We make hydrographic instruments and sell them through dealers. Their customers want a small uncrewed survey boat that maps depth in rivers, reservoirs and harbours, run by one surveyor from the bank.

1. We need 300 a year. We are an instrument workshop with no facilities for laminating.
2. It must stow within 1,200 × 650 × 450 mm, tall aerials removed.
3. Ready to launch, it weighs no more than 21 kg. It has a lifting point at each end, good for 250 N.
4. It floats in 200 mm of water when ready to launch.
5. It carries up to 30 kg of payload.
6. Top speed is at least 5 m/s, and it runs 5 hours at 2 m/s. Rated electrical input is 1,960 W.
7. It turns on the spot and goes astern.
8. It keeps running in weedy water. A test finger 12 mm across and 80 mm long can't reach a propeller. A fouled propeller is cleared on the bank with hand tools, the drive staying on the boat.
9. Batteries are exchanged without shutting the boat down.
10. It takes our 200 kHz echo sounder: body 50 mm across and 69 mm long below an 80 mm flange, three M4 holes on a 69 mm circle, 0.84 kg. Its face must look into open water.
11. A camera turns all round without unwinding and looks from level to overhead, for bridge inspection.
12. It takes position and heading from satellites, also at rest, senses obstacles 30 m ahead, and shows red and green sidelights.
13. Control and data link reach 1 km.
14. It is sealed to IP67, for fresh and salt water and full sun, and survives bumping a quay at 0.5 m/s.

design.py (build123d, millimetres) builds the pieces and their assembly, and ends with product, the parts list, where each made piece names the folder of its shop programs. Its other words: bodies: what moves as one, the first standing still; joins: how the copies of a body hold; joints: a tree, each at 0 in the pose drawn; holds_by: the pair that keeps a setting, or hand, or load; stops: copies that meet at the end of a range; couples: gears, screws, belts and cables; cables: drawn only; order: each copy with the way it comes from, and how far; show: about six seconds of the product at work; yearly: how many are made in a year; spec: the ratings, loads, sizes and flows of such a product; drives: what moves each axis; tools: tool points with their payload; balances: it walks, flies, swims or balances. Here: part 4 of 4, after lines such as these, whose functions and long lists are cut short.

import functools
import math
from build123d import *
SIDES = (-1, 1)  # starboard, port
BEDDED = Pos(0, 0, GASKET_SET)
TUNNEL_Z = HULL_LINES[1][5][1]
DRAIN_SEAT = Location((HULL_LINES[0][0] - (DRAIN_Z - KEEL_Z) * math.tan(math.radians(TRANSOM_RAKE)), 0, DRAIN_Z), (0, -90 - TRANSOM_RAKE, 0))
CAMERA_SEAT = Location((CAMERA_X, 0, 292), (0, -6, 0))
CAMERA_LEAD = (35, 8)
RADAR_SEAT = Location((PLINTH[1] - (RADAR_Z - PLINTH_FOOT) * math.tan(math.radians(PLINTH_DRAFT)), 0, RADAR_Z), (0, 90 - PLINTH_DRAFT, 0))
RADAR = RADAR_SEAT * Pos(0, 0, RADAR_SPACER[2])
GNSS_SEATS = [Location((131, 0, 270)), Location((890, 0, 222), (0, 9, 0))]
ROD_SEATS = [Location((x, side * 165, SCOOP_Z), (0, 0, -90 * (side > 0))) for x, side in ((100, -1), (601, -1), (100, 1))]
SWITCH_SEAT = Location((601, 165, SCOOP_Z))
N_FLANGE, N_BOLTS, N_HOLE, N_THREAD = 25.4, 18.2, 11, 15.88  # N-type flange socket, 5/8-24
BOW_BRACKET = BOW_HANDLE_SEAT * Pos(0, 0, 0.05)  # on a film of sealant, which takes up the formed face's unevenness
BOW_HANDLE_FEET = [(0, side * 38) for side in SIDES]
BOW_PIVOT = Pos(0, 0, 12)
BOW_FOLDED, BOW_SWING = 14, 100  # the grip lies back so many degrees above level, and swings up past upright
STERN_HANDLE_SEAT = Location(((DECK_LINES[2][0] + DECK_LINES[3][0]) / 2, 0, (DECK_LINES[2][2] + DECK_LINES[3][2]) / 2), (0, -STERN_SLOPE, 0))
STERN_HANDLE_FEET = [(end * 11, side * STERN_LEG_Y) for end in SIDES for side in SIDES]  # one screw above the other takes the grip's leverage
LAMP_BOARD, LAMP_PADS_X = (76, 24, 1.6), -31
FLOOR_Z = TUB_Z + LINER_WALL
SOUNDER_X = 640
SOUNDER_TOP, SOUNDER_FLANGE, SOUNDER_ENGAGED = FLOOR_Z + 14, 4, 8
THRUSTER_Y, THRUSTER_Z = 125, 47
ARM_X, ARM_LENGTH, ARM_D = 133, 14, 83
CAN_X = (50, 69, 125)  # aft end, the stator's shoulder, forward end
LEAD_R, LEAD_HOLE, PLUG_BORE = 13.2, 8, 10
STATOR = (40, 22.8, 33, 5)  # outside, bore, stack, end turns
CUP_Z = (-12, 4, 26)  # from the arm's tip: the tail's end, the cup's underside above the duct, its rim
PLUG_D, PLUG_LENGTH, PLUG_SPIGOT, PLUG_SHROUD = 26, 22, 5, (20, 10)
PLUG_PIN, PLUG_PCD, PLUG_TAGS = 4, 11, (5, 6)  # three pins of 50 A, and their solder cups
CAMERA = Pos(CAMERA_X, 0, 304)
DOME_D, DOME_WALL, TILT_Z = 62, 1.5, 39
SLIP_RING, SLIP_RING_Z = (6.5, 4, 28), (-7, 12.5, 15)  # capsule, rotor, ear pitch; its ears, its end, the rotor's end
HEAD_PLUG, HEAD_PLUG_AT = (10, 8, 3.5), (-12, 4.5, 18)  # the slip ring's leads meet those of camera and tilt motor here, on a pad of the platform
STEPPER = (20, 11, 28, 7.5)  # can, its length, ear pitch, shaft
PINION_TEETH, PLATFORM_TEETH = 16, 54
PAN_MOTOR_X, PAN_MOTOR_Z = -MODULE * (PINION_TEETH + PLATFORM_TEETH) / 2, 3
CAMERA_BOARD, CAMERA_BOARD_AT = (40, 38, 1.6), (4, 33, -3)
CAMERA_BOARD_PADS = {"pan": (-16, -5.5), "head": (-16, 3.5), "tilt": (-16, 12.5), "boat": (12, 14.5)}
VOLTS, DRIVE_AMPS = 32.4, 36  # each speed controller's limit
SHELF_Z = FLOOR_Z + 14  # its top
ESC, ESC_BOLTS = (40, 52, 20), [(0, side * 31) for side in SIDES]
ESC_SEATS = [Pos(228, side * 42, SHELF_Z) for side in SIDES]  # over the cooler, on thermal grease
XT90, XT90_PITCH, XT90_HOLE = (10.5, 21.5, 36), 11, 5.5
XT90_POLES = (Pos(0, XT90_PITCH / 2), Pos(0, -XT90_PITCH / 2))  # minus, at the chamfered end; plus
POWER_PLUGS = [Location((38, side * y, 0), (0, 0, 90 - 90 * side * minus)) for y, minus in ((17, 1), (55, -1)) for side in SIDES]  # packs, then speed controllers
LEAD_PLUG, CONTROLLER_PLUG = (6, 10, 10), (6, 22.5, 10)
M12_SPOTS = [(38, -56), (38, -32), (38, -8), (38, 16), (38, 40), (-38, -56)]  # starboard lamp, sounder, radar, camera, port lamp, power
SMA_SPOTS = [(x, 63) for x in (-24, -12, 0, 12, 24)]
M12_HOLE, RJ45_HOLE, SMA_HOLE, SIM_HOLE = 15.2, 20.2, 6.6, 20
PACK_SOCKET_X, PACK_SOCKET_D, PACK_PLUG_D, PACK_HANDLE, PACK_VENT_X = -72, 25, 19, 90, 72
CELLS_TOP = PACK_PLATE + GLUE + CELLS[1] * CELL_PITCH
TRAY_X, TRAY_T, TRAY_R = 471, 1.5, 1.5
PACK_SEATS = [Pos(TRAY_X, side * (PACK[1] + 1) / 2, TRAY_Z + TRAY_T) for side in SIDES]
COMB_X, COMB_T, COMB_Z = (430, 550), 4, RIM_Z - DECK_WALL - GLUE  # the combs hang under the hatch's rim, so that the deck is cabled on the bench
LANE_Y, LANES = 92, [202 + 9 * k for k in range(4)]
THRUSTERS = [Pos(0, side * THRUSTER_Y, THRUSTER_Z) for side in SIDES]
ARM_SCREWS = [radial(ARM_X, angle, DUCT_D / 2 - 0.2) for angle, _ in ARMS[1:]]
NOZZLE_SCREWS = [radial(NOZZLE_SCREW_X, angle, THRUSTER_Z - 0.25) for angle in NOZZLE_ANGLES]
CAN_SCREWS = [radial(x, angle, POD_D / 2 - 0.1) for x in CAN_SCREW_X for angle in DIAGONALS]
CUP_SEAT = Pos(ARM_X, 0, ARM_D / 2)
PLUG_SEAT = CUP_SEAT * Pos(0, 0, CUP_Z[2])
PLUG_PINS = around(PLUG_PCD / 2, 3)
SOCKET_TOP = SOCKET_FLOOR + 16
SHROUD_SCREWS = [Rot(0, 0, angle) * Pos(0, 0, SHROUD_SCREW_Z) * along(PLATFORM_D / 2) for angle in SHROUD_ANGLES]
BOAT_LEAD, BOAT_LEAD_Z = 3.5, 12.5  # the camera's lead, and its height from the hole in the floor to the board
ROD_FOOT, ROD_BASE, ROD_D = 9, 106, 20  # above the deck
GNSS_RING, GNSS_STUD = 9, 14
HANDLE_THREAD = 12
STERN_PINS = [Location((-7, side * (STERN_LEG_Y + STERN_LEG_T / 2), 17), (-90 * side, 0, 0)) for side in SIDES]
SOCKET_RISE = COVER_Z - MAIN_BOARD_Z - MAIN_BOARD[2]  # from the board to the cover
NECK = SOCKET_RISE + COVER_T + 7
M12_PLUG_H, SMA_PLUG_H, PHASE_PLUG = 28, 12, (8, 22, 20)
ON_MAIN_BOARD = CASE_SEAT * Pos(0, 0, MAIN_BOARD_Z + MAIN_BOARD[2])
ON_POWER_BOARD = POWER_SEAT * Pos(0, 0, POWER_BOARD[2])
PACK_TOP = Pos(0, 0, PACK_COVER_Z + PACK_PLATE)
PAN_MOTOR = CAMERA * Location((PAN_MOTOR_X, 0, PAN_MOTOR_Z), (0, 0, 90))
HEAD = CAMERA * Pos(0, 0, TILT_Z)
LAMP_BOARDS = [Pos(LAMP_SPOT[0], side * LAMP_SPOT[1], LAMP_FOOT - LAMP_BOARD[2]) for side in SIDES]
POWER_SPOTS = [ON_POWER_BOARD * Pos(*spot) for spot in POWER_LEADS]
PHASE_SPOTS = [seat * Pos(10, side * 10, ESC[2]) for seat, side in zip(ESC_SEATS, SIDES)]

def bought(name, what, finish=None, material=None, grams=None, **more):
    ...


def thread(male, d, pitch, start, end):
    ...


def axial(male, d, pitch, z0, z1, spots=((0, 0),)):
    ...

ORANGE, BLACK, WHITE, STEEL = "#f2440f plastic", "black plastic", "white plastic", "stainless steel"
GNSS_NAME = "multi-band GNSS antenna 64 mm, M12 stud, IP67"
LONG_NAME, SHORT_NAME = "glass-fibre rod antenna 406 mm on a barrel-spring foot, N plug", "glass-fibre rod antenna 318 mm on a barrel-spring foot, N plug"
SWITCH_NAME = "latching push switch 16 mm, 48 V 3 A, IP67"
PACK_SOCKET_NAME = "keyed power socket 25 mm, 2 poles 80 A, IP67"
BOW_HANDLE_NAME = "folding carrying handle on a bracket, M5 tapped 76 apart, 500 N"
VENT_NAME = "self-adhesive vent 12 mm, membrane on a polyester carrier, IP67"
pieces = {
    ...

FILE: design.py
    **bought("Radar spacer", "nylon spacer 4.3 x 8 x 2", BLACK, "PA6", 0.1),
    **bought("GNSS base", GNSS_NAME, "#e08a12 paint", "aluminium", 70, threads=axial(True, 12, 1, 0, -GNSS_STUD)), **bought("GNSS cap", GNSS_NAME, WHITE, "ASA", 30),
    **bought("GNSS nut", "panel nut M12 x 1", STEEL, "stainless steel 316", 5, threads=axial(False, 12, 1, 0, 4)),
    **bought("GNSS gasket", "sealing washer 13 x 40 x 1", "black rubber", "rubber EPDM", 1.3), **bought("Switch gasket", "sealing washer 16 x 19 x 1", "black rubber", "rubber EPDM", 0.1),
    **bought("Dust cap", "N-socket gasket with tethered dust cap", "black rubber", "rubber EPDM", 3),
    **bought("Antenna socket", "N-type flange socket 50 ohm, 5/8-24, IP68", "nickel", "brass, nickel plated", 28, threads=axial(True, N_THREAD, 1.058, 8, 19)),
    **bought("Socket screw", "ISO7380 M3x12", STEEL),
    **bought("Long antenna base", LONG_NAME, BLACK, "spring steel and aluminium", 80, threads=axial(False, N_THREAD, 1.058, ROD_FOOT, 19)), **bought("Long antenna", LONG_NAME, "#5e5a5a plastic", "glass fibre", 55),
    **bought("Short antenna base", SHORT_NAME, BLACK, "spring steel and aluminium", 80, threads=axial(False, N_THREAD, 1.058, ROD_FOOT, 19)), **bought("Short antenna", SHORT_NAME, "#5e5a5a plastic", "glass fibre", 40),
    **bought("Main switch", SWITCH_NAME, STEEL, "stainless steel 304", 16, threads=axial(True, 16, 1, 0, -15)),
    **bought("Switch nut", "panel nut M16 x 1", "nickel", "brass, nickel plated", 2.4, threads=axial(False, 16, 1, 0, 3)),
    **bought("Bow handle", BOW_HANDLE_NAME, BLACK, "PVC over steel", 90), **bought("Bow handle bracket", BOW_HANDLE_NAME, BLACK, "aluminium", 35, threads=axial(False, 5, 0.8, 0, HANDLE_THREAD, BOW_HANDLE_FEET)),
    **bought("Stern handle", "rubber bridge handle, two M5 inserts in each foot, 100 apart, 500 N", BLACK, "PVC over steel", 140,
             threads=axial(False, 5, 0.8, 0, HANDLE_THREAD, STERN_HANDLE_FEET) + [thread(False, 3, 0.5, place.position, (place * Pos(0, 0, -7)).position) for place in STERN_PINS]),
    **bought("Grip screw", "ISO7380 M3x6", STEEL),
    **bought("Handle washer", "penny washer 5.3 x 20 x 1.5", STEEL, "stainless steel 316", 3.5), **bought("Bow handle screw", "ISO7380 M5x12", STEEL), **bought("Stern handle screw", "ISO7380 M5x16", STEEL),
    **bought("Shelf stud", "STUD M3x12", STEEL), **bought("Shelf nut", "ISO10511 M3", STEEL), **bought("Standoff", "STANDOFF M3x10", STEEL),
    **bought("Shelf screw", "ISO7380 M3x8", STEEL), **bought("Cooler screw", "ISO7380 M5x25", STEEL),
    **bought("Speed controller", "potted reversing brushless speed controller 60 V 60 A, sensorless, current limit set to 36 A, stops without signal", "#2a4f9e anodised aluminium", "aluminium", 85),
    # Each of these five is both halves as one piece
    **bought("Head plug", "keyed wire-to-wire plug and socket, 1.25 mm pitch, 4 or 5 poles 1 A", WHITE, "PA6", 0.3),
    **bought("Power plug", "XT90 keyed plug and board socket, 90 A", "yellow plastic", "PA6", 15), **bought("Phase plug", "MR60 keyed plug and board socket, 3 poles 60 A", "yellow plastic", "PA6", 8),
    **bought("Lead plug", "JST XH keyed plug and board socket, 2 or 3 poles 3 A", WHITE, "PA6", 1), **bought("Controller plug", "JST XH keyed plug and board socket, 8 poles 3 A", WHITE, "PA6", 2),
    **bought("Power board screw", "ISO7380 M3x6", STEEL), **bought("Cover screw", "ISO7380 M3x10", STEEL),
    **bought("M12 socket", "M12 A-coded board socket, 4 poles 4 A or 8 poles 2 A, IP67", "nickel", "brass, nickel plated", 14, threads=axial(False, 12, 1, NECK, NECK - 8) + axial(True, M12_HOLE - 0.2, 1, NECK, SOCKET_RISE)),
    **bought("M12 socket nut", "panel nut M15 x 1", "nickel", "brass, nickel plated", 2.5, threads=axial(False, M12_HOLE - 0.2, 1, 0, 3)),
    **bought("M12 plug", "M12 A-coded moulded plug, 4 poles 4 A or 8 poles 2 A, IP67", BLACK, "TPU and brass", 12, threads=axial(True, 12, 1, 0, -7.5)),
    **bought("RJ45 socket", "sealed RJ45 board socket, upright through-hole pins, no magnetics, IP67", BLACK, "PA6", 9, threads=axial(True, RJ45_HOLE - 0.2, 1, NECK, SOCKET_RISE)),
    **bought("RJ45 socket nut", "panel nut M20 x 1", "nickel", "brass, nickel plated", 4, threads=axial(False, RJ45_HOLE - 0.2, 1, 0, 3)),
    **bought("SMA socket", "SMA board socket 50 ohm, 1/4-36, IP67", "gold", "brass, gold plated", 5, threads=axial(True, SMA_HOLE - 0.2, 0.706, NECK, SOCKET_RISE)),
    **bought("SMA socket nut", "panel nut 1/4-36", "gold", "brass, gold plated", 0.4, threads=axial(False, SMA_HOLE - 0.2, 0.706, 0, 2)),
    **bought("SMA plug", "SMA crimp plug 50 ohm, 1/4-36", "gold", "brass, gold plated", 3, threads=axial(False, SMA_HOLE - 0.2, 0.706, -4, 0)),
    **bought("SIM plug", "blind grommet 20 mm", "black rubber", "rubber EPDM", 2),
    **bought("Strap", "webbing strap 25 mm with cam buckle", "black fabric", "fabric", 45),
    **bought("Cell block", "lithium-ion block 9S7P of 18650 cells, 32.4 V 23.1 Ah", "#3d7fc4 plastic", "cells", 3050),
    **bought("Pack board", "battery protection board 9S 80 A, one port for discharge, charge and braking current, with fuse, balancing, thermistor and a 10 A limit between packs", "green", "FR4", 70),
    **bought("Pack screw", "ISO10642 M3x10", STEEL), **bought("Pack handle screw", "ISO7380 M4x10", STEEL),
    **bought("Pack handle", "bridge handle, M4 inserts 90 apart", BLACK, "PA6", 14, threads=axial(False, 4, 0.7, 0, 9, [(end * PACK_HANDLE / 2, 0) for end in SIDES])),
    **bought("Pack socket", PACK_SOCKET_NAME, BLACK, "PA6", 16, threads=axial(True, PACK_SOCKET_D, 1.5, 0, -9)),
    **bought("Pack socket nut", "panel nut M25 x 1.5", "nickel", "brass, nickel plated", 6, threads=axial(False, PACK_SOCKET_D, 1.5, 0, 3)),
    **bought("Pack vent", VENT_NAME, WHITE, "polyester", 0.1),
    **bought("Pack plug", "keyed latching elbow plug, 2 poles 80 A, IP67", BLACK, "PA6", 24),
}


def of(name, *numbers):
    return [f"{name}-{n}" for n in numbers]


def upto(name, count, first=1):
    return of(name, *range(first, first + count))


def share(name, count, k):
    """The copies that belong to the k-th of several like units."""
    return upto(name, count, (k - 1) * count + 1)


def way(place, sign=1):
    return [round(sign * v, 4) for v in Plane(place).z_dir]


def put(names, origin=None, travel=40, **more):
    return {"put": [names] if isinstance(names, str) else names, **({"from": list(origin), "travel": travel} if origin else {}), **more}


def each(names, places, travel=25):
    return [put(name, way(place), travel) for name, place in zip(names, places)]


def group(name, *steps):
    return {"group": name, "steps": list(steps)}


UP, DOWN, FORE, AFT, PORT, STARBOARD = (0, 0, 1), (0, 0, -1), (1, 0, 0), (-1, 0, 0), (0, 1, 0), (0, -1, 0)
HANDS = {1: "starboard", 2: "port"}
PROPS = {k: f"{hand.title()} propeller-1" for k, hand in HANDS.items()}


def thruster_steps(k):
    """The stator's leads are fished through the base and up its arm, and drawn taut as it slides home. The cup goes on over them;
    they are soldered to the plug above its rim, half a turn of the plug lays their slack in the cup, and it is potted as the plug is glued in."""
    one, rings = lambda name: f"{name}-{k}", share("Plug O-ring", 2, k)
    return [
        group(f"shaft {k}", put(one("Propeller shaft")), put([one("Aft bearing inner"), one("Aft bearing outer")], AFT, 60), put(one("Shaft circlip"), AFT, 50)),
        group(f"can {k}", put(one("Motor can")), put(one("Stator"), FORE, 70)),
        group(f"base {k}", put(one("Motor base")), put(one("Fore O-ring"), AFT, 15)),
        group(f"plug {k}", put(one("Thruster plug")), put(rings[0], DOWN, 20), put(rings[1], UP, 20)),
        group(f"motor {k}", put(one("Seal housing")), put(one("Aft O-ring"), FORE, 15), *[put(seal, FORE, 30) for seal in share("Lip seal", 2, k)], put(f"@shaft {k}", FORE, 60),
              put(one("Bore circlip"), FORE, 65), put(one("Rotor"), FORE, 60), put([one("Fore bearing inner"), one("Fore bearing outer")], FORE, 15),
              put(f"@can {k}", FORE, 80), put(f"@base {k}", FORE, 30), *each(share("Can screw", 8, k), CAN_SCREWS), put(one("Splice cup"), UP, 25), put(f"@plug {k}", UP, 20),
              put(one("Drive pin"), UP, 25), put(PROPS[k], AFT, 45), put(one("Propeller washer"), AFT, 20), put(one("Propeller nut"), AFT, 20)),
        group(f"thruster {k}", put(one("Duct")), *each(share("Duct insert", 2, k), NOZZLE_SCREWS), put(f"@motor {k}", FORE, 140), *each(share("Arm screw", 3, k), ARM_SCREWS)),
    ]


def pack_steps(k):
    one, screws = lambda name: f"{name}-{k}", share("Pack screw", 8, k)
    return [
        group(f"pack top {k}", put(one("Pack cover")), put(one("Pack socket"), UP, 20), put(one("Pack socket nut"), DOWN, 15), put([one("Pack handle"), one("Pack vent")], UP, 20), put(share("Pack handle screw", 2, k), DOWN, 20)),
        group(f"pack {k}", put(one("Pack base")), put(one("Cell block"), UP, 20), put(one("Pack board"), UP, 20), put(one("Pack sleeve"), UP, 160), put(screws[:4], DOWN, 20),
              put(f"@pack top {k}", UP, 25), put(screws[4:], UP, 20)),
    ]


camera_steps = [
    group("camera head", put("Camera head-1"), put("Camera module-1", FORE, 20)),
    group("platform", put("Pan platform-1"), put("Pan spindle-1", DOWN, 20), put(upto("Tilt insert", 2), PORT, 10), put("@camera head", UP, 25), put("Tilt pin-1", STARBOARD, 15),
          put(["Stepper can-2", "Stepper shaft-2"], PORT, 20), put(upto("Tilt screw", 2), PORT, 15)),
    group("camera board", put("Camera board-1"), put("Code sensor-1", UP, 10)),
    group("camera top", put("Camera cap-1"), put("Dome-1", DOWN, 80), put("Window band-1", DOWN, 30)),
    group("bush", put("Bearing bush-1"), *[put([f"Pan bearing inner-{k}", f"Pan bearing outer-{k}"], UP, 20) for k in (1, 2)]),
    group("camera", put("Camera base-1"), put(upto("Camera insert", 6), way(CAMERA_SEAT, -1), 15), put("@bush", UP, 20),
          put(["Stepper can-1", "Stepper shaft-1"], UP, 25), put(of("Small screw", 1, 2), UP, 15), put("Pan wheel-1", UP, 15),
          put("@camera board", UP, 20), put(of("Small screw", 3, 4), UP, 15), put("@platform", UP, 30), put("Spindle circlip-1", DOWN, 15),
          put(["Slip ring-1", "Slip ring rotor-1"], DOWN, 35), put(of("Small screw", 5, 6), DOWN, 15),
          put(upto("Head plug", 2), AFT, 25),  # the rotor's leads come up bare, and get their plugs on the open platform
          put("Shroud-1", UP, 45), *each(upto("Shroud screw", 2), SHROUD_SCREWS, 15),
          # The boat's lead is plugged into the board before the top goes on; its M12 plug later drops through the deck
          put("Band gasket-1", UP, 80), put("@camera top", UP, 75), put(upto("Cap screw", 4), DOWN, 35), put("Camera gasket-1", way(CAMERA_SEAT, -1), 15)),
]
deck_steps = group(
    "deck", put("Deck-1"), put(upto("Rivet nut", 4), UP, 25), put(["Starboard lens-1", "Port lens-1"], UP, 50), put(upto("Lamp board", 2), DOWN, 20),
    put(upto("Socket plate", 3), DOWN, 20), put(upto("Dust cap", 3), UP, 20), put(upto("Antenna socket", 3), UP, 30), put(upto("Socket screw", 12), UP, 20),
    put(["Switch gasket-1"] + upto("GNSS gasket", 2), UP, 15), put("Main switch-1", UP, 35), put("Switch nut-1", DOWN, 25),
    *[step for k, seat in enumerate(GNSS_SEATS, 1) for step in (put([f"GNSS base-{k}", f"GNSS cap-{k}"], way(seat), 25), put(f"GNSS nut-{k}", way(seat, -1), 20))],
    put("Radar gasket-1", way(RADAR_SEAT), 15), put(upto("Radar spacer", 2), way(RADAR_SEAT), 15), put(["Radar-1", "Radome-1"], way(RADAR_SEAT), 20), put(upto("Sensor screw", 2), way(RADAR_SEAT, -1), 20),
    put(["Bow handle bracket-1", "Bow handle-1"], UP, 20), put(upto("Handle washer", 2), DOWN, 10), put(upto("Bow handle screw", 2), DOWN, 20),
    put("Stern handle-1", way(STERN_HANDLE_SEAT), 20), *each(upto("Grip screw", 2), STERN_PINS), put("Handle plate-1", way(STERN_HANDLE_SEAT, -1), 10), put(upto("Stern handle screw", 4), way(STERN_HANDLE_SEAT, -1), 20),
    put("@camera", UP, 25), put(upto("Camera screw", 6), way(CAMERA_SEAT, -1), 20), put(["Lid gasket-1"] + upto("Breather", 2), UP, 15), put(upto("Cable comb", 4), DOWN, 30))
electric_steps = [
    group("controller top", put("Controller cover-1"), put(upto("M12 socket", 6) + upto("RJ45 socket", 2) + upto("SMA socket", 5), DOWN, 20),
          put(upto("M12 socket nut", 6) + upto("RJ45 socket nut", 2) + upto("SMA socket nut", 5), UP, 15), put("Controller board-1", DOWN, 15), put("SIM plug-1", UP, 15)),
    group("controller", put("Controller case-1"), put("Controller gasket-1", UP, 20), put("@controller top", UP, 30), put(upto("Cover screw", 6), UP, 20)),
    group("power board", put("Power board-1"), put(upto("Power plug", 4) + upto("Lead plug", 3) + ["Controller plug-1"], UP, 15)),
    group("shelf", put("Shelf-1"), put(upto("Shelf stud", 6) + upto("Standoff", 6), DOWN, 20), put(upto("Speed controller", 2), UP, 20), put(upto("Phase plug", 2), UP, 15),
          put("@power board", UP, 20), put(upto("Power board screw", 6), UP, 40), put("Power hood-1", UP, 50), put(upto("Shelf nut", 6), UP, 35), put("@controller", UP, 20), put(upto("Shelf screw", 4), DOWN, 20)),
]
order = [
    put("Hull-1"), group("cooler", put("Keel cooler-1"), put("Cooler gasket-1", UP, 60)), group("well", put("Sounder well-1"), put("Well gasket-1", UP, 75)),
    put("@cooler", DOWN, 65), put("@well", DOWN, 80), put(["Cooler nut-1", "Well nut-1"], UP, 130),
    put(upto("Backing bar", 6) + upto("Thruster socket", 2) + upto("Seam dowel", 2) + ["Aft bulkhead-1", "Fore bulkhead-1"], UP, 140),
    put("Drain socket-1", way(DRAIN_SEAT), 15), put("Drain plug-1", way(DRAIN_SEAT), 15),
    group("inner skin", put("Inner skin-1"), put("Breather-3", UP, 10), put(["Bow foam-1", "Bilge foam-1"] + upto("Wing foam", 2), DOWN, 100), put(["Bow foam-2", "Bilge foam-2"], DOWN, 80)), put("@inner skin", UP, 130),
    put(["Sounder collar-1", "Heat spreader-1"], UP, 80), group("sounder", put("Echo sounder-1"), put("Sounder O-ring-1", DOWN, 20)), put("@sounder", UP, 135), put(upto("Sounder screw", 3), UP, 30),
    put("Battery tray-1", UP, 100), *camera_steps, deck_steps, put("@deck", UP, 60),
    put("Fender-1", in_place="wound"),  # one length of profile, pressed on along the flange all round
    put("Bow bumper-1", FORE, 230),
    *electric_steps, put("@shelf", path=[[0, 0, 25], [160, 0, 0], [0, 0, 190]]), put(upto("Cooler screw", 2), UP, 30), put(upto("M12 plug", 6) + upto("SMA plug", 5), UP, 30),
    *thruster_steps(1), *thruster_steps(2), put("@thruster 1", DOWN, 100), put("@thruster 2", DOWN, 100), put(upto("Thruster screw", 4) + upto("Thruster screw", 4, 7), DOWN, 30),
    put(upto("Weed guard", 2), path=[[10, 0, 0], [0, 0, -80]]), put(of("Thruster screw", 5, 6, 11, 12), DOWN, 30), put(upto("Nozzle", 2), AFT, 70), *each(upto("Nozzle screw", 4), NOZZLE_SCREWS * 2),
    *pack_steps(1), *pack_steps(2), put("@pack 1", UP, 210), put("@pack 2", UP, 210), put("Strap-1", in_place="threaded"), put(upto("Pack plug", 2), UP, 45),
    group("lid", put("Lid-1"), put("Frame tape-1", DOWN, 30), put("Lid frame-1", DOWN, 30), put(upto("Lid spacer", 4), DOWN, 30)), put("@lid", UP, 40), put(upto("Wing knob", 4), UP, 25),
    *[put([f"Long antenna base-{k}", f"Long antenna-{k}"], UP, 25) for k in (1, 2)], put(["Short antenna base-1", "Short antenna-1"], UP, 25),
]


def joined(how, host, guests):
    return [[guest, host, how] for guest in guests]


joins = [
    *joined("glue", "Hull-1", ["Inner skin-1", "Aft bulkhead-1", "Fore bulkhead-1", "Drain socket-1", "Bilge foam-2", "Fender-1", "Bow bumper-1"]),
    *joined("glue", "Hull-1", upto("Backing bar", 6) + upto("Thruster socket", 2)), *joined("press", "Hull-1", upto("Seam dowel", 2)),
    *joined("glue", "Inner skin-1", ["Deck-1", "Aft bulkhead-1", "Fore bulkhead-1", "Sounder collar-1", "Heat spreader-1", "Bow foam-1", "Bilge foam-1", "Battery tray-1", "Breather-3"] + upto("Wing foam", 2) + upto("Thruster socket", 2)),
    *joined("glue", "Hull-1", ["Cooler nut-1", "Well nut-1"]),  # tightened on a bed of sealant, which locks them
    ["Sounder collar-1", "Sounder well-1", "glue"],
    *joined("glue", "Deck-1", ["Lid gasket-1", "Starboard lens-1", "Port lens-1", "Fender-1", "Bow bumper-1"] + upto("Breather", 2) + upto("Cable comb", 4)),
    *joined("glue", "Deck-1", ["Bow handle bracket-1", "Stern handle-1"]),  # screwed down hard, on a film of sealant
    *joined("glue", "Deck-1", ["Handle plate-1", "Switch nut-1"] + upto("Socket plate", 3) + upto("GNSS nut", 2) + upto("Handle washer", 2)),  # bedded in sealant, and so captive under the deck
    *joined("crimp", "Deck-1", upto("Rivet nut", 4)),  # set by a bulb behind the sheet, drawn plain
    *joined("glue", "Frame tape-1", ["Lid-1", "Lid frame-1"]), *joined("glue", "Lid frame-1", upto("Lid spacer", 4)),
    ["Bow foam-2", "Bow foam-1", "glue"], ["Bilge foam-2", "Bilge foam-1", "glue"], ["Lamp board-1", "Starboard lens-1", "glue"], ["Lamp board-2", "Port lens-1", "glue"],
    *joined("press", "Camera base-1", upto("Camera insert", 6)), *joined("press", "Pan platform-1", upto("Tilt insert", 2)),  # knurled and melted in
    *joined("glue", "Bearing bush-1", upto("Pan bearing outer", 2)),
    *joined("glue", "Camera base-1", ["Bearing bush-1", "Camera gasket-1"]), *joined("glue", "Pan platform-1", ["Pan spindle-1"] + upto("Head plug", 2)),
    *joined("glue", "Camera cap-1", ["Dome-1", "Window band-1"]), ["Camera module-1", "Camera head-1", "glue"], ["Tilt pin-1", "Camera head-1", "glue"], ["Stepper shaft-2", "Camera head-1", "glue"],
    ["Stepper shaft-1", "Pan wheel-1", "glue"], ["Code sensor-1", "Camera board-1", "solder"],
    *joined("press", "Shelf-1", upto("Shelf stud", 6) + upto("Standoff", 6)), *joined("solder", "Power board-1", upto("Power plug", 4) + upto("Lead plug", 3) + ["Controller plug-1"]),
    *joined("solder", "Controller board-1", upto("M12 socket", 6) + upto("RJ45 socket", 2) + upto("SMA socket", 5)),
    ["SIM plug-1", "Controller cover-1", "press"],  # its rubber lip springs out behind the cover
    ["Battery tray-1", "Strap-1", "tie"],  # a sewn loop through each slot, drawn as a hook
    ["Short antenna-1", "Short antenna base-1", "glue"], *[[f"Long antenna-{k}", f"Long antenna base-{k}", "glue"] for k in (1, 2)],  # as sold
]
for k in HANDS:
    joins += [
        *joined("press", f"Propeller shaft-{k}", [f"Aft bearing inner-{k}", f"Fore bearing inner-{k}", f"Drive pin-{k}"]),  # k5 seats and an m6 pin, drawn at their nominal sizes
        [f"Rotor-{k}", f"Propeller shaft-{k}", "glue"], [f"Stator-{k}", f"Motor can-{k}", "glue"], [f"Phase plug-{k}", f"Speed controller-{k}", "solder"],
        *joined("press", f"Seal housing-{k}", share("Lip seal", 2, k)), *joined("glue", f"Splice cup-{k}", [f"Motor base-{k}", f"Thruster plug-{k}"]),
        *joined("press", f"Duct-{k}", share("Duct insert", 2, k)),  # knurled and melted in
        [f"Cell block-{k}", f"Pack base-{k}", "glue"], [f"Pack board-{k}", f"Cell block-{k}", "glue"], *joined("glue", f"Pack sleeve-{k}", [f"Pack base-{k}", f"Pack cover-{k}"]),
        *joined("glue", f"Pack cover-{k}", [f"Pack vent-{k}", f"Pack handle-{k}"]),
        [f"Pack plug-{k}", f"Pack socket-{k}", "press"],  # held by its own latch
    ]


def spot(place, *xyz):
    return tuple((place * Pos(*xyz)).position)


def lead(d, colour, *corners, on=()):
    """A cable that runs straight between the corners and rounds each at 3.3 diameters; on names the bodies of its first corners."""
    points, bodies = [Vector(c) for c in corners], [*on, *["hull"] * (len(corners) - len(on))]
    ways = [(b - a).normalized() for a, b in zip(points, points[1:])]
    through = [(bodies[0], points[0], ways[0])]
    for body, p, u, v in zip(bodies[1:], points[1:], ways, ways[1:]):
        back = max(3.3 * d * math.tan(math.radians(u.get_angle(v)) / 2), d)
        through += [(body, p - u * back, u), (body, p + v * back, v)]
    through.append((bodies[-1], points[-1], ways[-1]))
    return {"d": d, "finish": f"{colour} rubber", "through": [[body, [round(v, 2) for v in p], [round(v, 3) for v in u]] for body, p, u in through]}


def rise(start, z):
    return [start, (*start[:2], z)]


def lane(start, side, k):
    """Up from a plug to the height of its lane, across to it, and forward through both combs."""
    return [*rise(start, LANES[k]), (start[0], side * LANE_Y, LANES[k]), (COMB_X[1] + 25, side * LANE_Y, LANES[k])]


def in_camera(*corners):
    return [spot(CAMERA, *c) for c in corners]


M12 = [spot(ON_MAIN_BOARD, *s, NECK + M12_PLUG_H) for s in M12_SPOTS]
SMA = [spot(ON_MAIN_BOARD, *s, NECK + SMA_PLUG_H) for s in SMA_SPOTS]
SMALL = [spot(place, 0, 0, LEAD_PLUG[2]) for place in POWER_SPOTS]
PAD = {name: (CAMERA_BOARD_AT[0] + x, CAMERA_BOARD_AT[1] + y, CAMERA_BOARD_AT[2] + CAMERA_BOARD[2] + 0.6) for name, (x, y) in CAMERA_BOARD_PADS.items()}
HEAD_LEAD_X, HEAD_LEAD_Y, HEAD_LEAD_Z = [HEAD_PLUG_AT[0] + end * HEAD_PLUG[0] / 2 for end in SIDES], HEAD_PLUG_AT[1], HEAD_PLUG_AT[2] + HEAD_PLUG[2] / 2
ROD_TAILS = [spot(seat, 0, 0, -12) for seat in ROD_SEATS]
GNSS_TAILS = [spot(seat * BEDDED, 0, 0, -GNSS_STUD) for seat in GNSS_SEATS]

# Cables of several cores are drawn as one or two leads
# Rails and what they feed; at peak torque a drive takes 800 W at 83 %, which is 30 A, or 36 A from a flat pack at 27 V:
#   32.4 V bus, 73 A at most: either pack or both, through each pack's fuse and 80 A protection board, its 10 mm2 pair and its XT90 plug on the power board
#   32.4 V drive rails, 36 A each at most: two 25 A fuses side by side and a soft-start MOSFET switch to each speed controller, 6 mm2 pair; braking current goes back to the packs, and a diode clamps what is left
#   Three phases from each speed controller's plug through the hull socket and the thruster's plug, 50 A a pole, to its stator; back EMF, so no encoder and no brake
#   The main switch opens both MOSFET switches directly, and so does the controller's watchdog; the controller reads whether each drive rail is live
#   12 V, 3 A: the power board's converter, behind the main switch; from the controller on one M12 port each, behind a resettable fuse, with its data: sounder 10 W, radar 2.5 W, camera 4 W, lamps 0.5 W each
#   3.9 V and 3.3 V on the controller's board: the communications module, which encodes the video and sends it by Wi-Fi or 4G, and the autopilot
#   5 V, 1 A on the camera board: a ULN2803 for the pan and tilt steppers, 0.1 A a coil; the code sensor; the camera module; tilt and video pass the slip ring
#   Throttle pulses: controller to power board in the supply cable, and on to each speed controller; coaxial leads to two GNSS and three rod antennas
# The deck's leads are tied into its combs before it is bonded on, and are plugged in through the hatch
cables = [
    lead(5, "black", *rise(M12[5], 202), *rise(SMALL[3], 202)[::-1]),
    lead(4.5, "grey", *lane(M12[1], -1, 1), (SOUNDER_X, -40, 180), *rise((SOUNDER_X, 0, SOUNDER_TOP + 28), 180)[::-1]),
    lead(4.5, "grey", *lane(M12[2], -1, 2), (690, 0, 235), spot(RADAR_SEAT, 0, 0, -50), spot(RADAR, 0, 0, -8)),
    lead(BOAT_LEAD, "blue", *lane(M12[3], 1, 1), (690, 50, LANES[1]), *in_camera((CAMERA_LEAD[0], CAMERA_LEAD[1], -70), (*CAMERA_LEAD, BOAT_LEAD_Z), (*PAD["boat"][:2], BOAT_LEAD_Z), (*PAD["boat"][:2], PAD["boat"][2] - 0.6))),
    lead(3, "black", *lane(SMA[4], 1, 3), (700, 70, 220), (780, 40, 186), spot(GNSS_SEATS[1], 0, 0, -38), GNSS_TAILS[1]),
    lead(3, "black", *rise(SMA[2], 224), (160, SMA[2][1], 224), *rise(GNSS_TAILS[0], 224)[::-1]),
    lead(3, "black", *rise(SMA[0], 198), (250, 78, 198), (115, 78, 198), (100, 125, 172), *rise(ROD_TAILS[2], 172)[::-1]),
    lead(3, "black", *rise(SMA[1], 212), (255, 40, 212), (245, -78, 212), (115, -78, 198), (100, -125, 172), *rise(ROD_TAILS[0], 172)[::-1]),
    lead(3, "black", *lane(SMA[3], -1, 3), (590, -115, 215), (601, -128, LANES[0] - 32), *rise(ROD_TAILS[1], LANES[0] - 32)[::-1]),
    lead(3, "red", *rise(SMALL[2], 210), (SMALL[2][0], LANE_Y, 210), (250, LANE_Y, LANES[2]), (COMB_X[1] + 25, LANE_Y, LANES[2]), (590, 115, 205), (601, 128, 160), *rise(spot(SWITCH_SEAT * BEDDED, 0, 0, -21), 160)[::-1]),
    lead(1.2, "black", *in_camera((3, 0, TILT_Z), (-15, 0, TILT_Z), (-22, -HEAD_LEAD_Y, 30), (-22, -HEAD_LEAD_Y, HEAD_LEAD_Z), (HEAD_LEAD_X[0], -HEAD_LEAD_Y, HEAD_LEAD_Z)), on=["camera tilt"] + ["camera pan"] * 4),
    *[lead(1.2, colour, *in_camera((*start, SLIP_RING_Z[2]), (*start, HEAD_LEAD_Z), (HEAD_LEAD_X[1], y, HEAD_LEAD_Z)), on=["camera pan"] * 3)
      for colour, start, y in (("black", (0, -0.9), -HEAD_LEAD_Y), ("yellow", (0.7, 0.7), HEAD_LEAD_Y + 1), ("red", (-0.8, 0.3), HEAD_LEAD_Y - 1))],
    lead(1.2, "black", *in_camera((-3.1, 1.3, -5), (-22, 20.5, -5), (-23, PAD["head"][1], PAD["head"][2]), PAD["head"])),
    *[lead(1.2, colour, *in_camera((0, 18 + out, TILT_Z - STEPPER[0] / 2), (0, 18 + out, HEAD_LEAD_Z), (-15 - out, 16 + out, HEAD_LEAD_Z), (-23 - out, HEAD_LEAD_Y + y, HEAD_LEAD_Z),
                                   (HEAD_LEAD_X[0], HEAD_LEAD_Y + y, HEAD_LEAD_Z)), on=["camera pan"] * 5) for colour, y, out in (("yellow", 1, 0), ("red", -1, 1.4))],
    *[lead(1.2, colour, *in_camera((-1.7, 2.9, z - 5.4), (-20, 21.5, z - 5), (-23, PAD["tilt"][1] + z, PAD["tilt"][2] + z), (PAD["tilt"][0], PAD["tilt"][1] + z, PAD["tilt"][2]))) for colour, z in (("yellow", 0), ("red", 1.3))],
    *[lead(1.2, colour, *in_camera((PAN_MOTOR_X + 6, 8, z - 2), (-21, 19, z - 1), (-20, PAD["pan"][1] + z, PAD["pan"][2] + z), (PAD["pan"][0], PAD["pan"][1] + z, PAD["pan"][2])))
      for colour, z in (("yellow", 0), ("red", 1.3))],
]

for k, side in enumerate(SIDES):
    esc, pack, lamp = ESC_SEATS[k] * Pos(0, 0, ESC[2]), PACK_SEATS[k] * PACK_TOP, LAMP_BOARDS[k] * Pos(0, 0, -1.75)
    for colour, pole, y in zip(("black", "red"), XT90_POLES, (side * 5, -side * 5)):
        supply, drive = (spot(ON_POWER_BOARD * POWER_PLUGS[n] * pole, 0, 0, XT90[2]) for n in (k, k + 2))
        cables += [
            lead(6, colour, spot(pack, PACK_SOCKET_X - 20, y, 12), spot(pack, PACK_SOCKET_X - 70, y, 12), (250, supply[1], 238), *rise(supply, 238)[::-1]),
            lead(4.5, colour, *rise(drive, 184), *rise((spot(esc, -12, 0, 0)[0], drive[1], SHELF_Z + ESC[2]), 184)[::-1]),
            lead(6, colour, spot(pack, -25, y, -14.8), spot(pack, -37, y, -14.8), spot(pack, -49, y, -10), spot(pack, PACK_SOCKET_X + 11.5, y, -10)),
            lead(6, colour, *[spot(PACK_SEATS[k], x, math.copysign(out, y), CELLS_TOP + z) for x, out, z in ((85, 29, 0), (70, 28, 8), (52, 27, 1.7))]),
        ]
    cables += [
        lead(7, "black", *rise(spot(PHASE_SPOTS[k], 0, 0, PHASE_PLUG[2]), 184), (PHASE_SPOTS[k].position.X, side * 105, 184), *rise((ARM_X, side * THRUSTER_Y, TUNNEL_Z + SOCKET_TOP), 184)[::-1]),
        lead(2.5, "white", *rise(SMALL[k], 154), *rise(spot(esc, -12, -side * 12, 0), 154)[::-1]),
        lead(3.5, "black", *lane(M12[4 * k], side, 0), (650, side * 120, 190), spot(lamp, -70, -side * 10, -2), spot(lamp, -48, 0, 0), spot(lamp, LAMP_PADS_X, 0, 0)),
        *[lead(3, colour, *[spot(THRUSTERS[k], x, y, LEAD_R - out) for x in (CAN_X[1] + STATOR[2] + STATOR[3], ARM_X + out)], spot(THRUSTERS[k] * CUP_SEAT, out - 1, y, CUP_Z[1] + 1),
               spot(THRUSTERS[k] * PLUG_SEAT * pin, 0, 0, -PLUG_SPIGOT - PLUG_TAGS[1]))
          for pin, (colour, y, out) in zip(PLUG_PINS, (("yellow", 0, 2.5), ("blue", 1.5, 0), ("red", -1.5, 0)))],
    ]

TURNING = ("Propeller shaft", "Rotor", "Aft bearing inner", "Fore bearing inner", "Shaft circlip", "Drive pin", "Propeller washer", "Propeller nut")
product = {
    "name": "Model1 Pro uncrewed survey boat",
    "yearly": 300,
    "pieces": pieces,
    "bodies": {
        "hull": ["Hull-1"],
        **{f"{hand} rotor": [f"{name}-{k}" for name in TURNING] + [PROPS[k]] for k, hand in HANDS.items()},
        "camera pan": ["Pan platform-1", "Pan spindle-1", "Spindle circlip-1", "Shroud-1", "Stepper can-2", "Slip ring rotor-1"] + upto("Pan bearing inner", 2) + upto("Tilt insert", 2) + upto("Tilt screw", 2)
                      + upto("Shroud screw", 2) + upto("Head plug", 2),
        "camera tilt": ["Camera head-1", "Camera module-1", "Tilt pin-1", "Stepper shaft-2"],
        "pan pinion": ["Stepper shaft-1", "Pan wheel-1"],
        "bow grip": ["Bow handle-1"],
    },
    "joins": joins,
    "joints": [
        *[{"name": f"{hand} propeller", "type": "hinge", "on": "hull", "moves": f"{hand} rotor", "at": spot(THRUSTERS[k - 1], CAN_X[1], 0, 0), "axis": FORE} for k, hand in HANDS.items()],
        {"name": "pan", "type": "hinge", "on": "hull", "moves": "camera pan", "at": spot(CAMERA, 0, 0, 0), "axis": UP},
        {"name": "tilt", "type": "hinge", "on": "camera pan", "moves": "camera tilt", "at": spot(HEAD, 0, 0, 0), "axis": STARBOARD, "range": [0, 90]},
        {"name": "pan motor", "type": "hinge", "on": "hull", "moves": "pan pinion", "at": spot(PAN_MOTOR, 0, 0, 0), "axis": UP},
        {"name": "bow handle", "type": "hinge", "on": "hull", "moves": "bow grip", "at": spot(BOW_BRACKET * BOW_PIVOT, 0, 0, 0), "axis": PORT, "range": [0, BOW_SWING], "holds_by": "hand"},
    ],
    "stops": [{"joint": "tilt", "at": 0, "between": ["Camera head-1", "Pan platform-1"]}, *[{"joint": "bow handle", "at": end, "between": ["Bow handle-1", "Bow handle bracket-1"]} for end in (0, BOW_SWING)]],
    "couples": [{"follows": "pan motor", "drive": "pan", "ratio": -PLATFORM_TEETH / PINION_TEETH, "between": ["Pan wheel-1", "Pan platform-1"]}],
    "drives": [
        *[{"joint": f"{hand} propeller", "by": [f"Stator-{k}", f"Rotor-{k}"], "rated": 0.7, "peak": 1.06, "speed": 7200 * 6} for k, hand in HANDS.items()],
        {"joint": "pan", "by": ["Stepper can-1", "Stepper shaft-1"], "rated": 0.045, "peak": 0.06, "speed": 25},
        {"joint": "tilt", "by": ["Stepper can-2", "Stepper shaft-2"], "rated": 0.015, "peak": 0.02, "speed": 60},
    ],
    # With 30 kg in the bay, packs and sounder counted, the fender is under; with 30 kg beside them the sealed side decks are too, and the hatch is 65 clear: still water only.
    "tools": [{"on": "Inner skin-1", "at": [TRAY_X, 0, FLOOR_Z], "payload_kg": 30}],
    "balances": True,  # it floats
    "cables": cables,
    "order": order,
    "show": [
        {"light": True, "seconds": 0.5},
        {"move": {"starboard propeller": 1080, "port propeller": -1080, "pan": 150, "tilt": 15}, "seconds": 2, "steady": True},
        {"move": {"starboard propeller": 2160, "port propeller": -1260, "pan": -150, "tilt": 75}, "seconds": 2.5, "steady": True},
        {"move": {"starboard propeller": 1440, "port propeller": -720, "pan": 0, "tilt": 0}, "seconds": 1.5, "steady": True},
    ],
    # Loads: the laden boat carried by both handles, and each thruster's pull at rest with a margin for a snatch on a line
    "spec": {"size": [1050, 550, None], "grams": 18840, "volts": VOLTS, "watts": 1960, "ip": 67,
             "loads": [*[{"on": f"{end} handle-1", "newtons": 250, "way": UP} for end in ("Bow", "Stern")], *[{"on": duct, "newtons": 180, "way": FORE} for duct in upto("Duct", 2)]]},
}
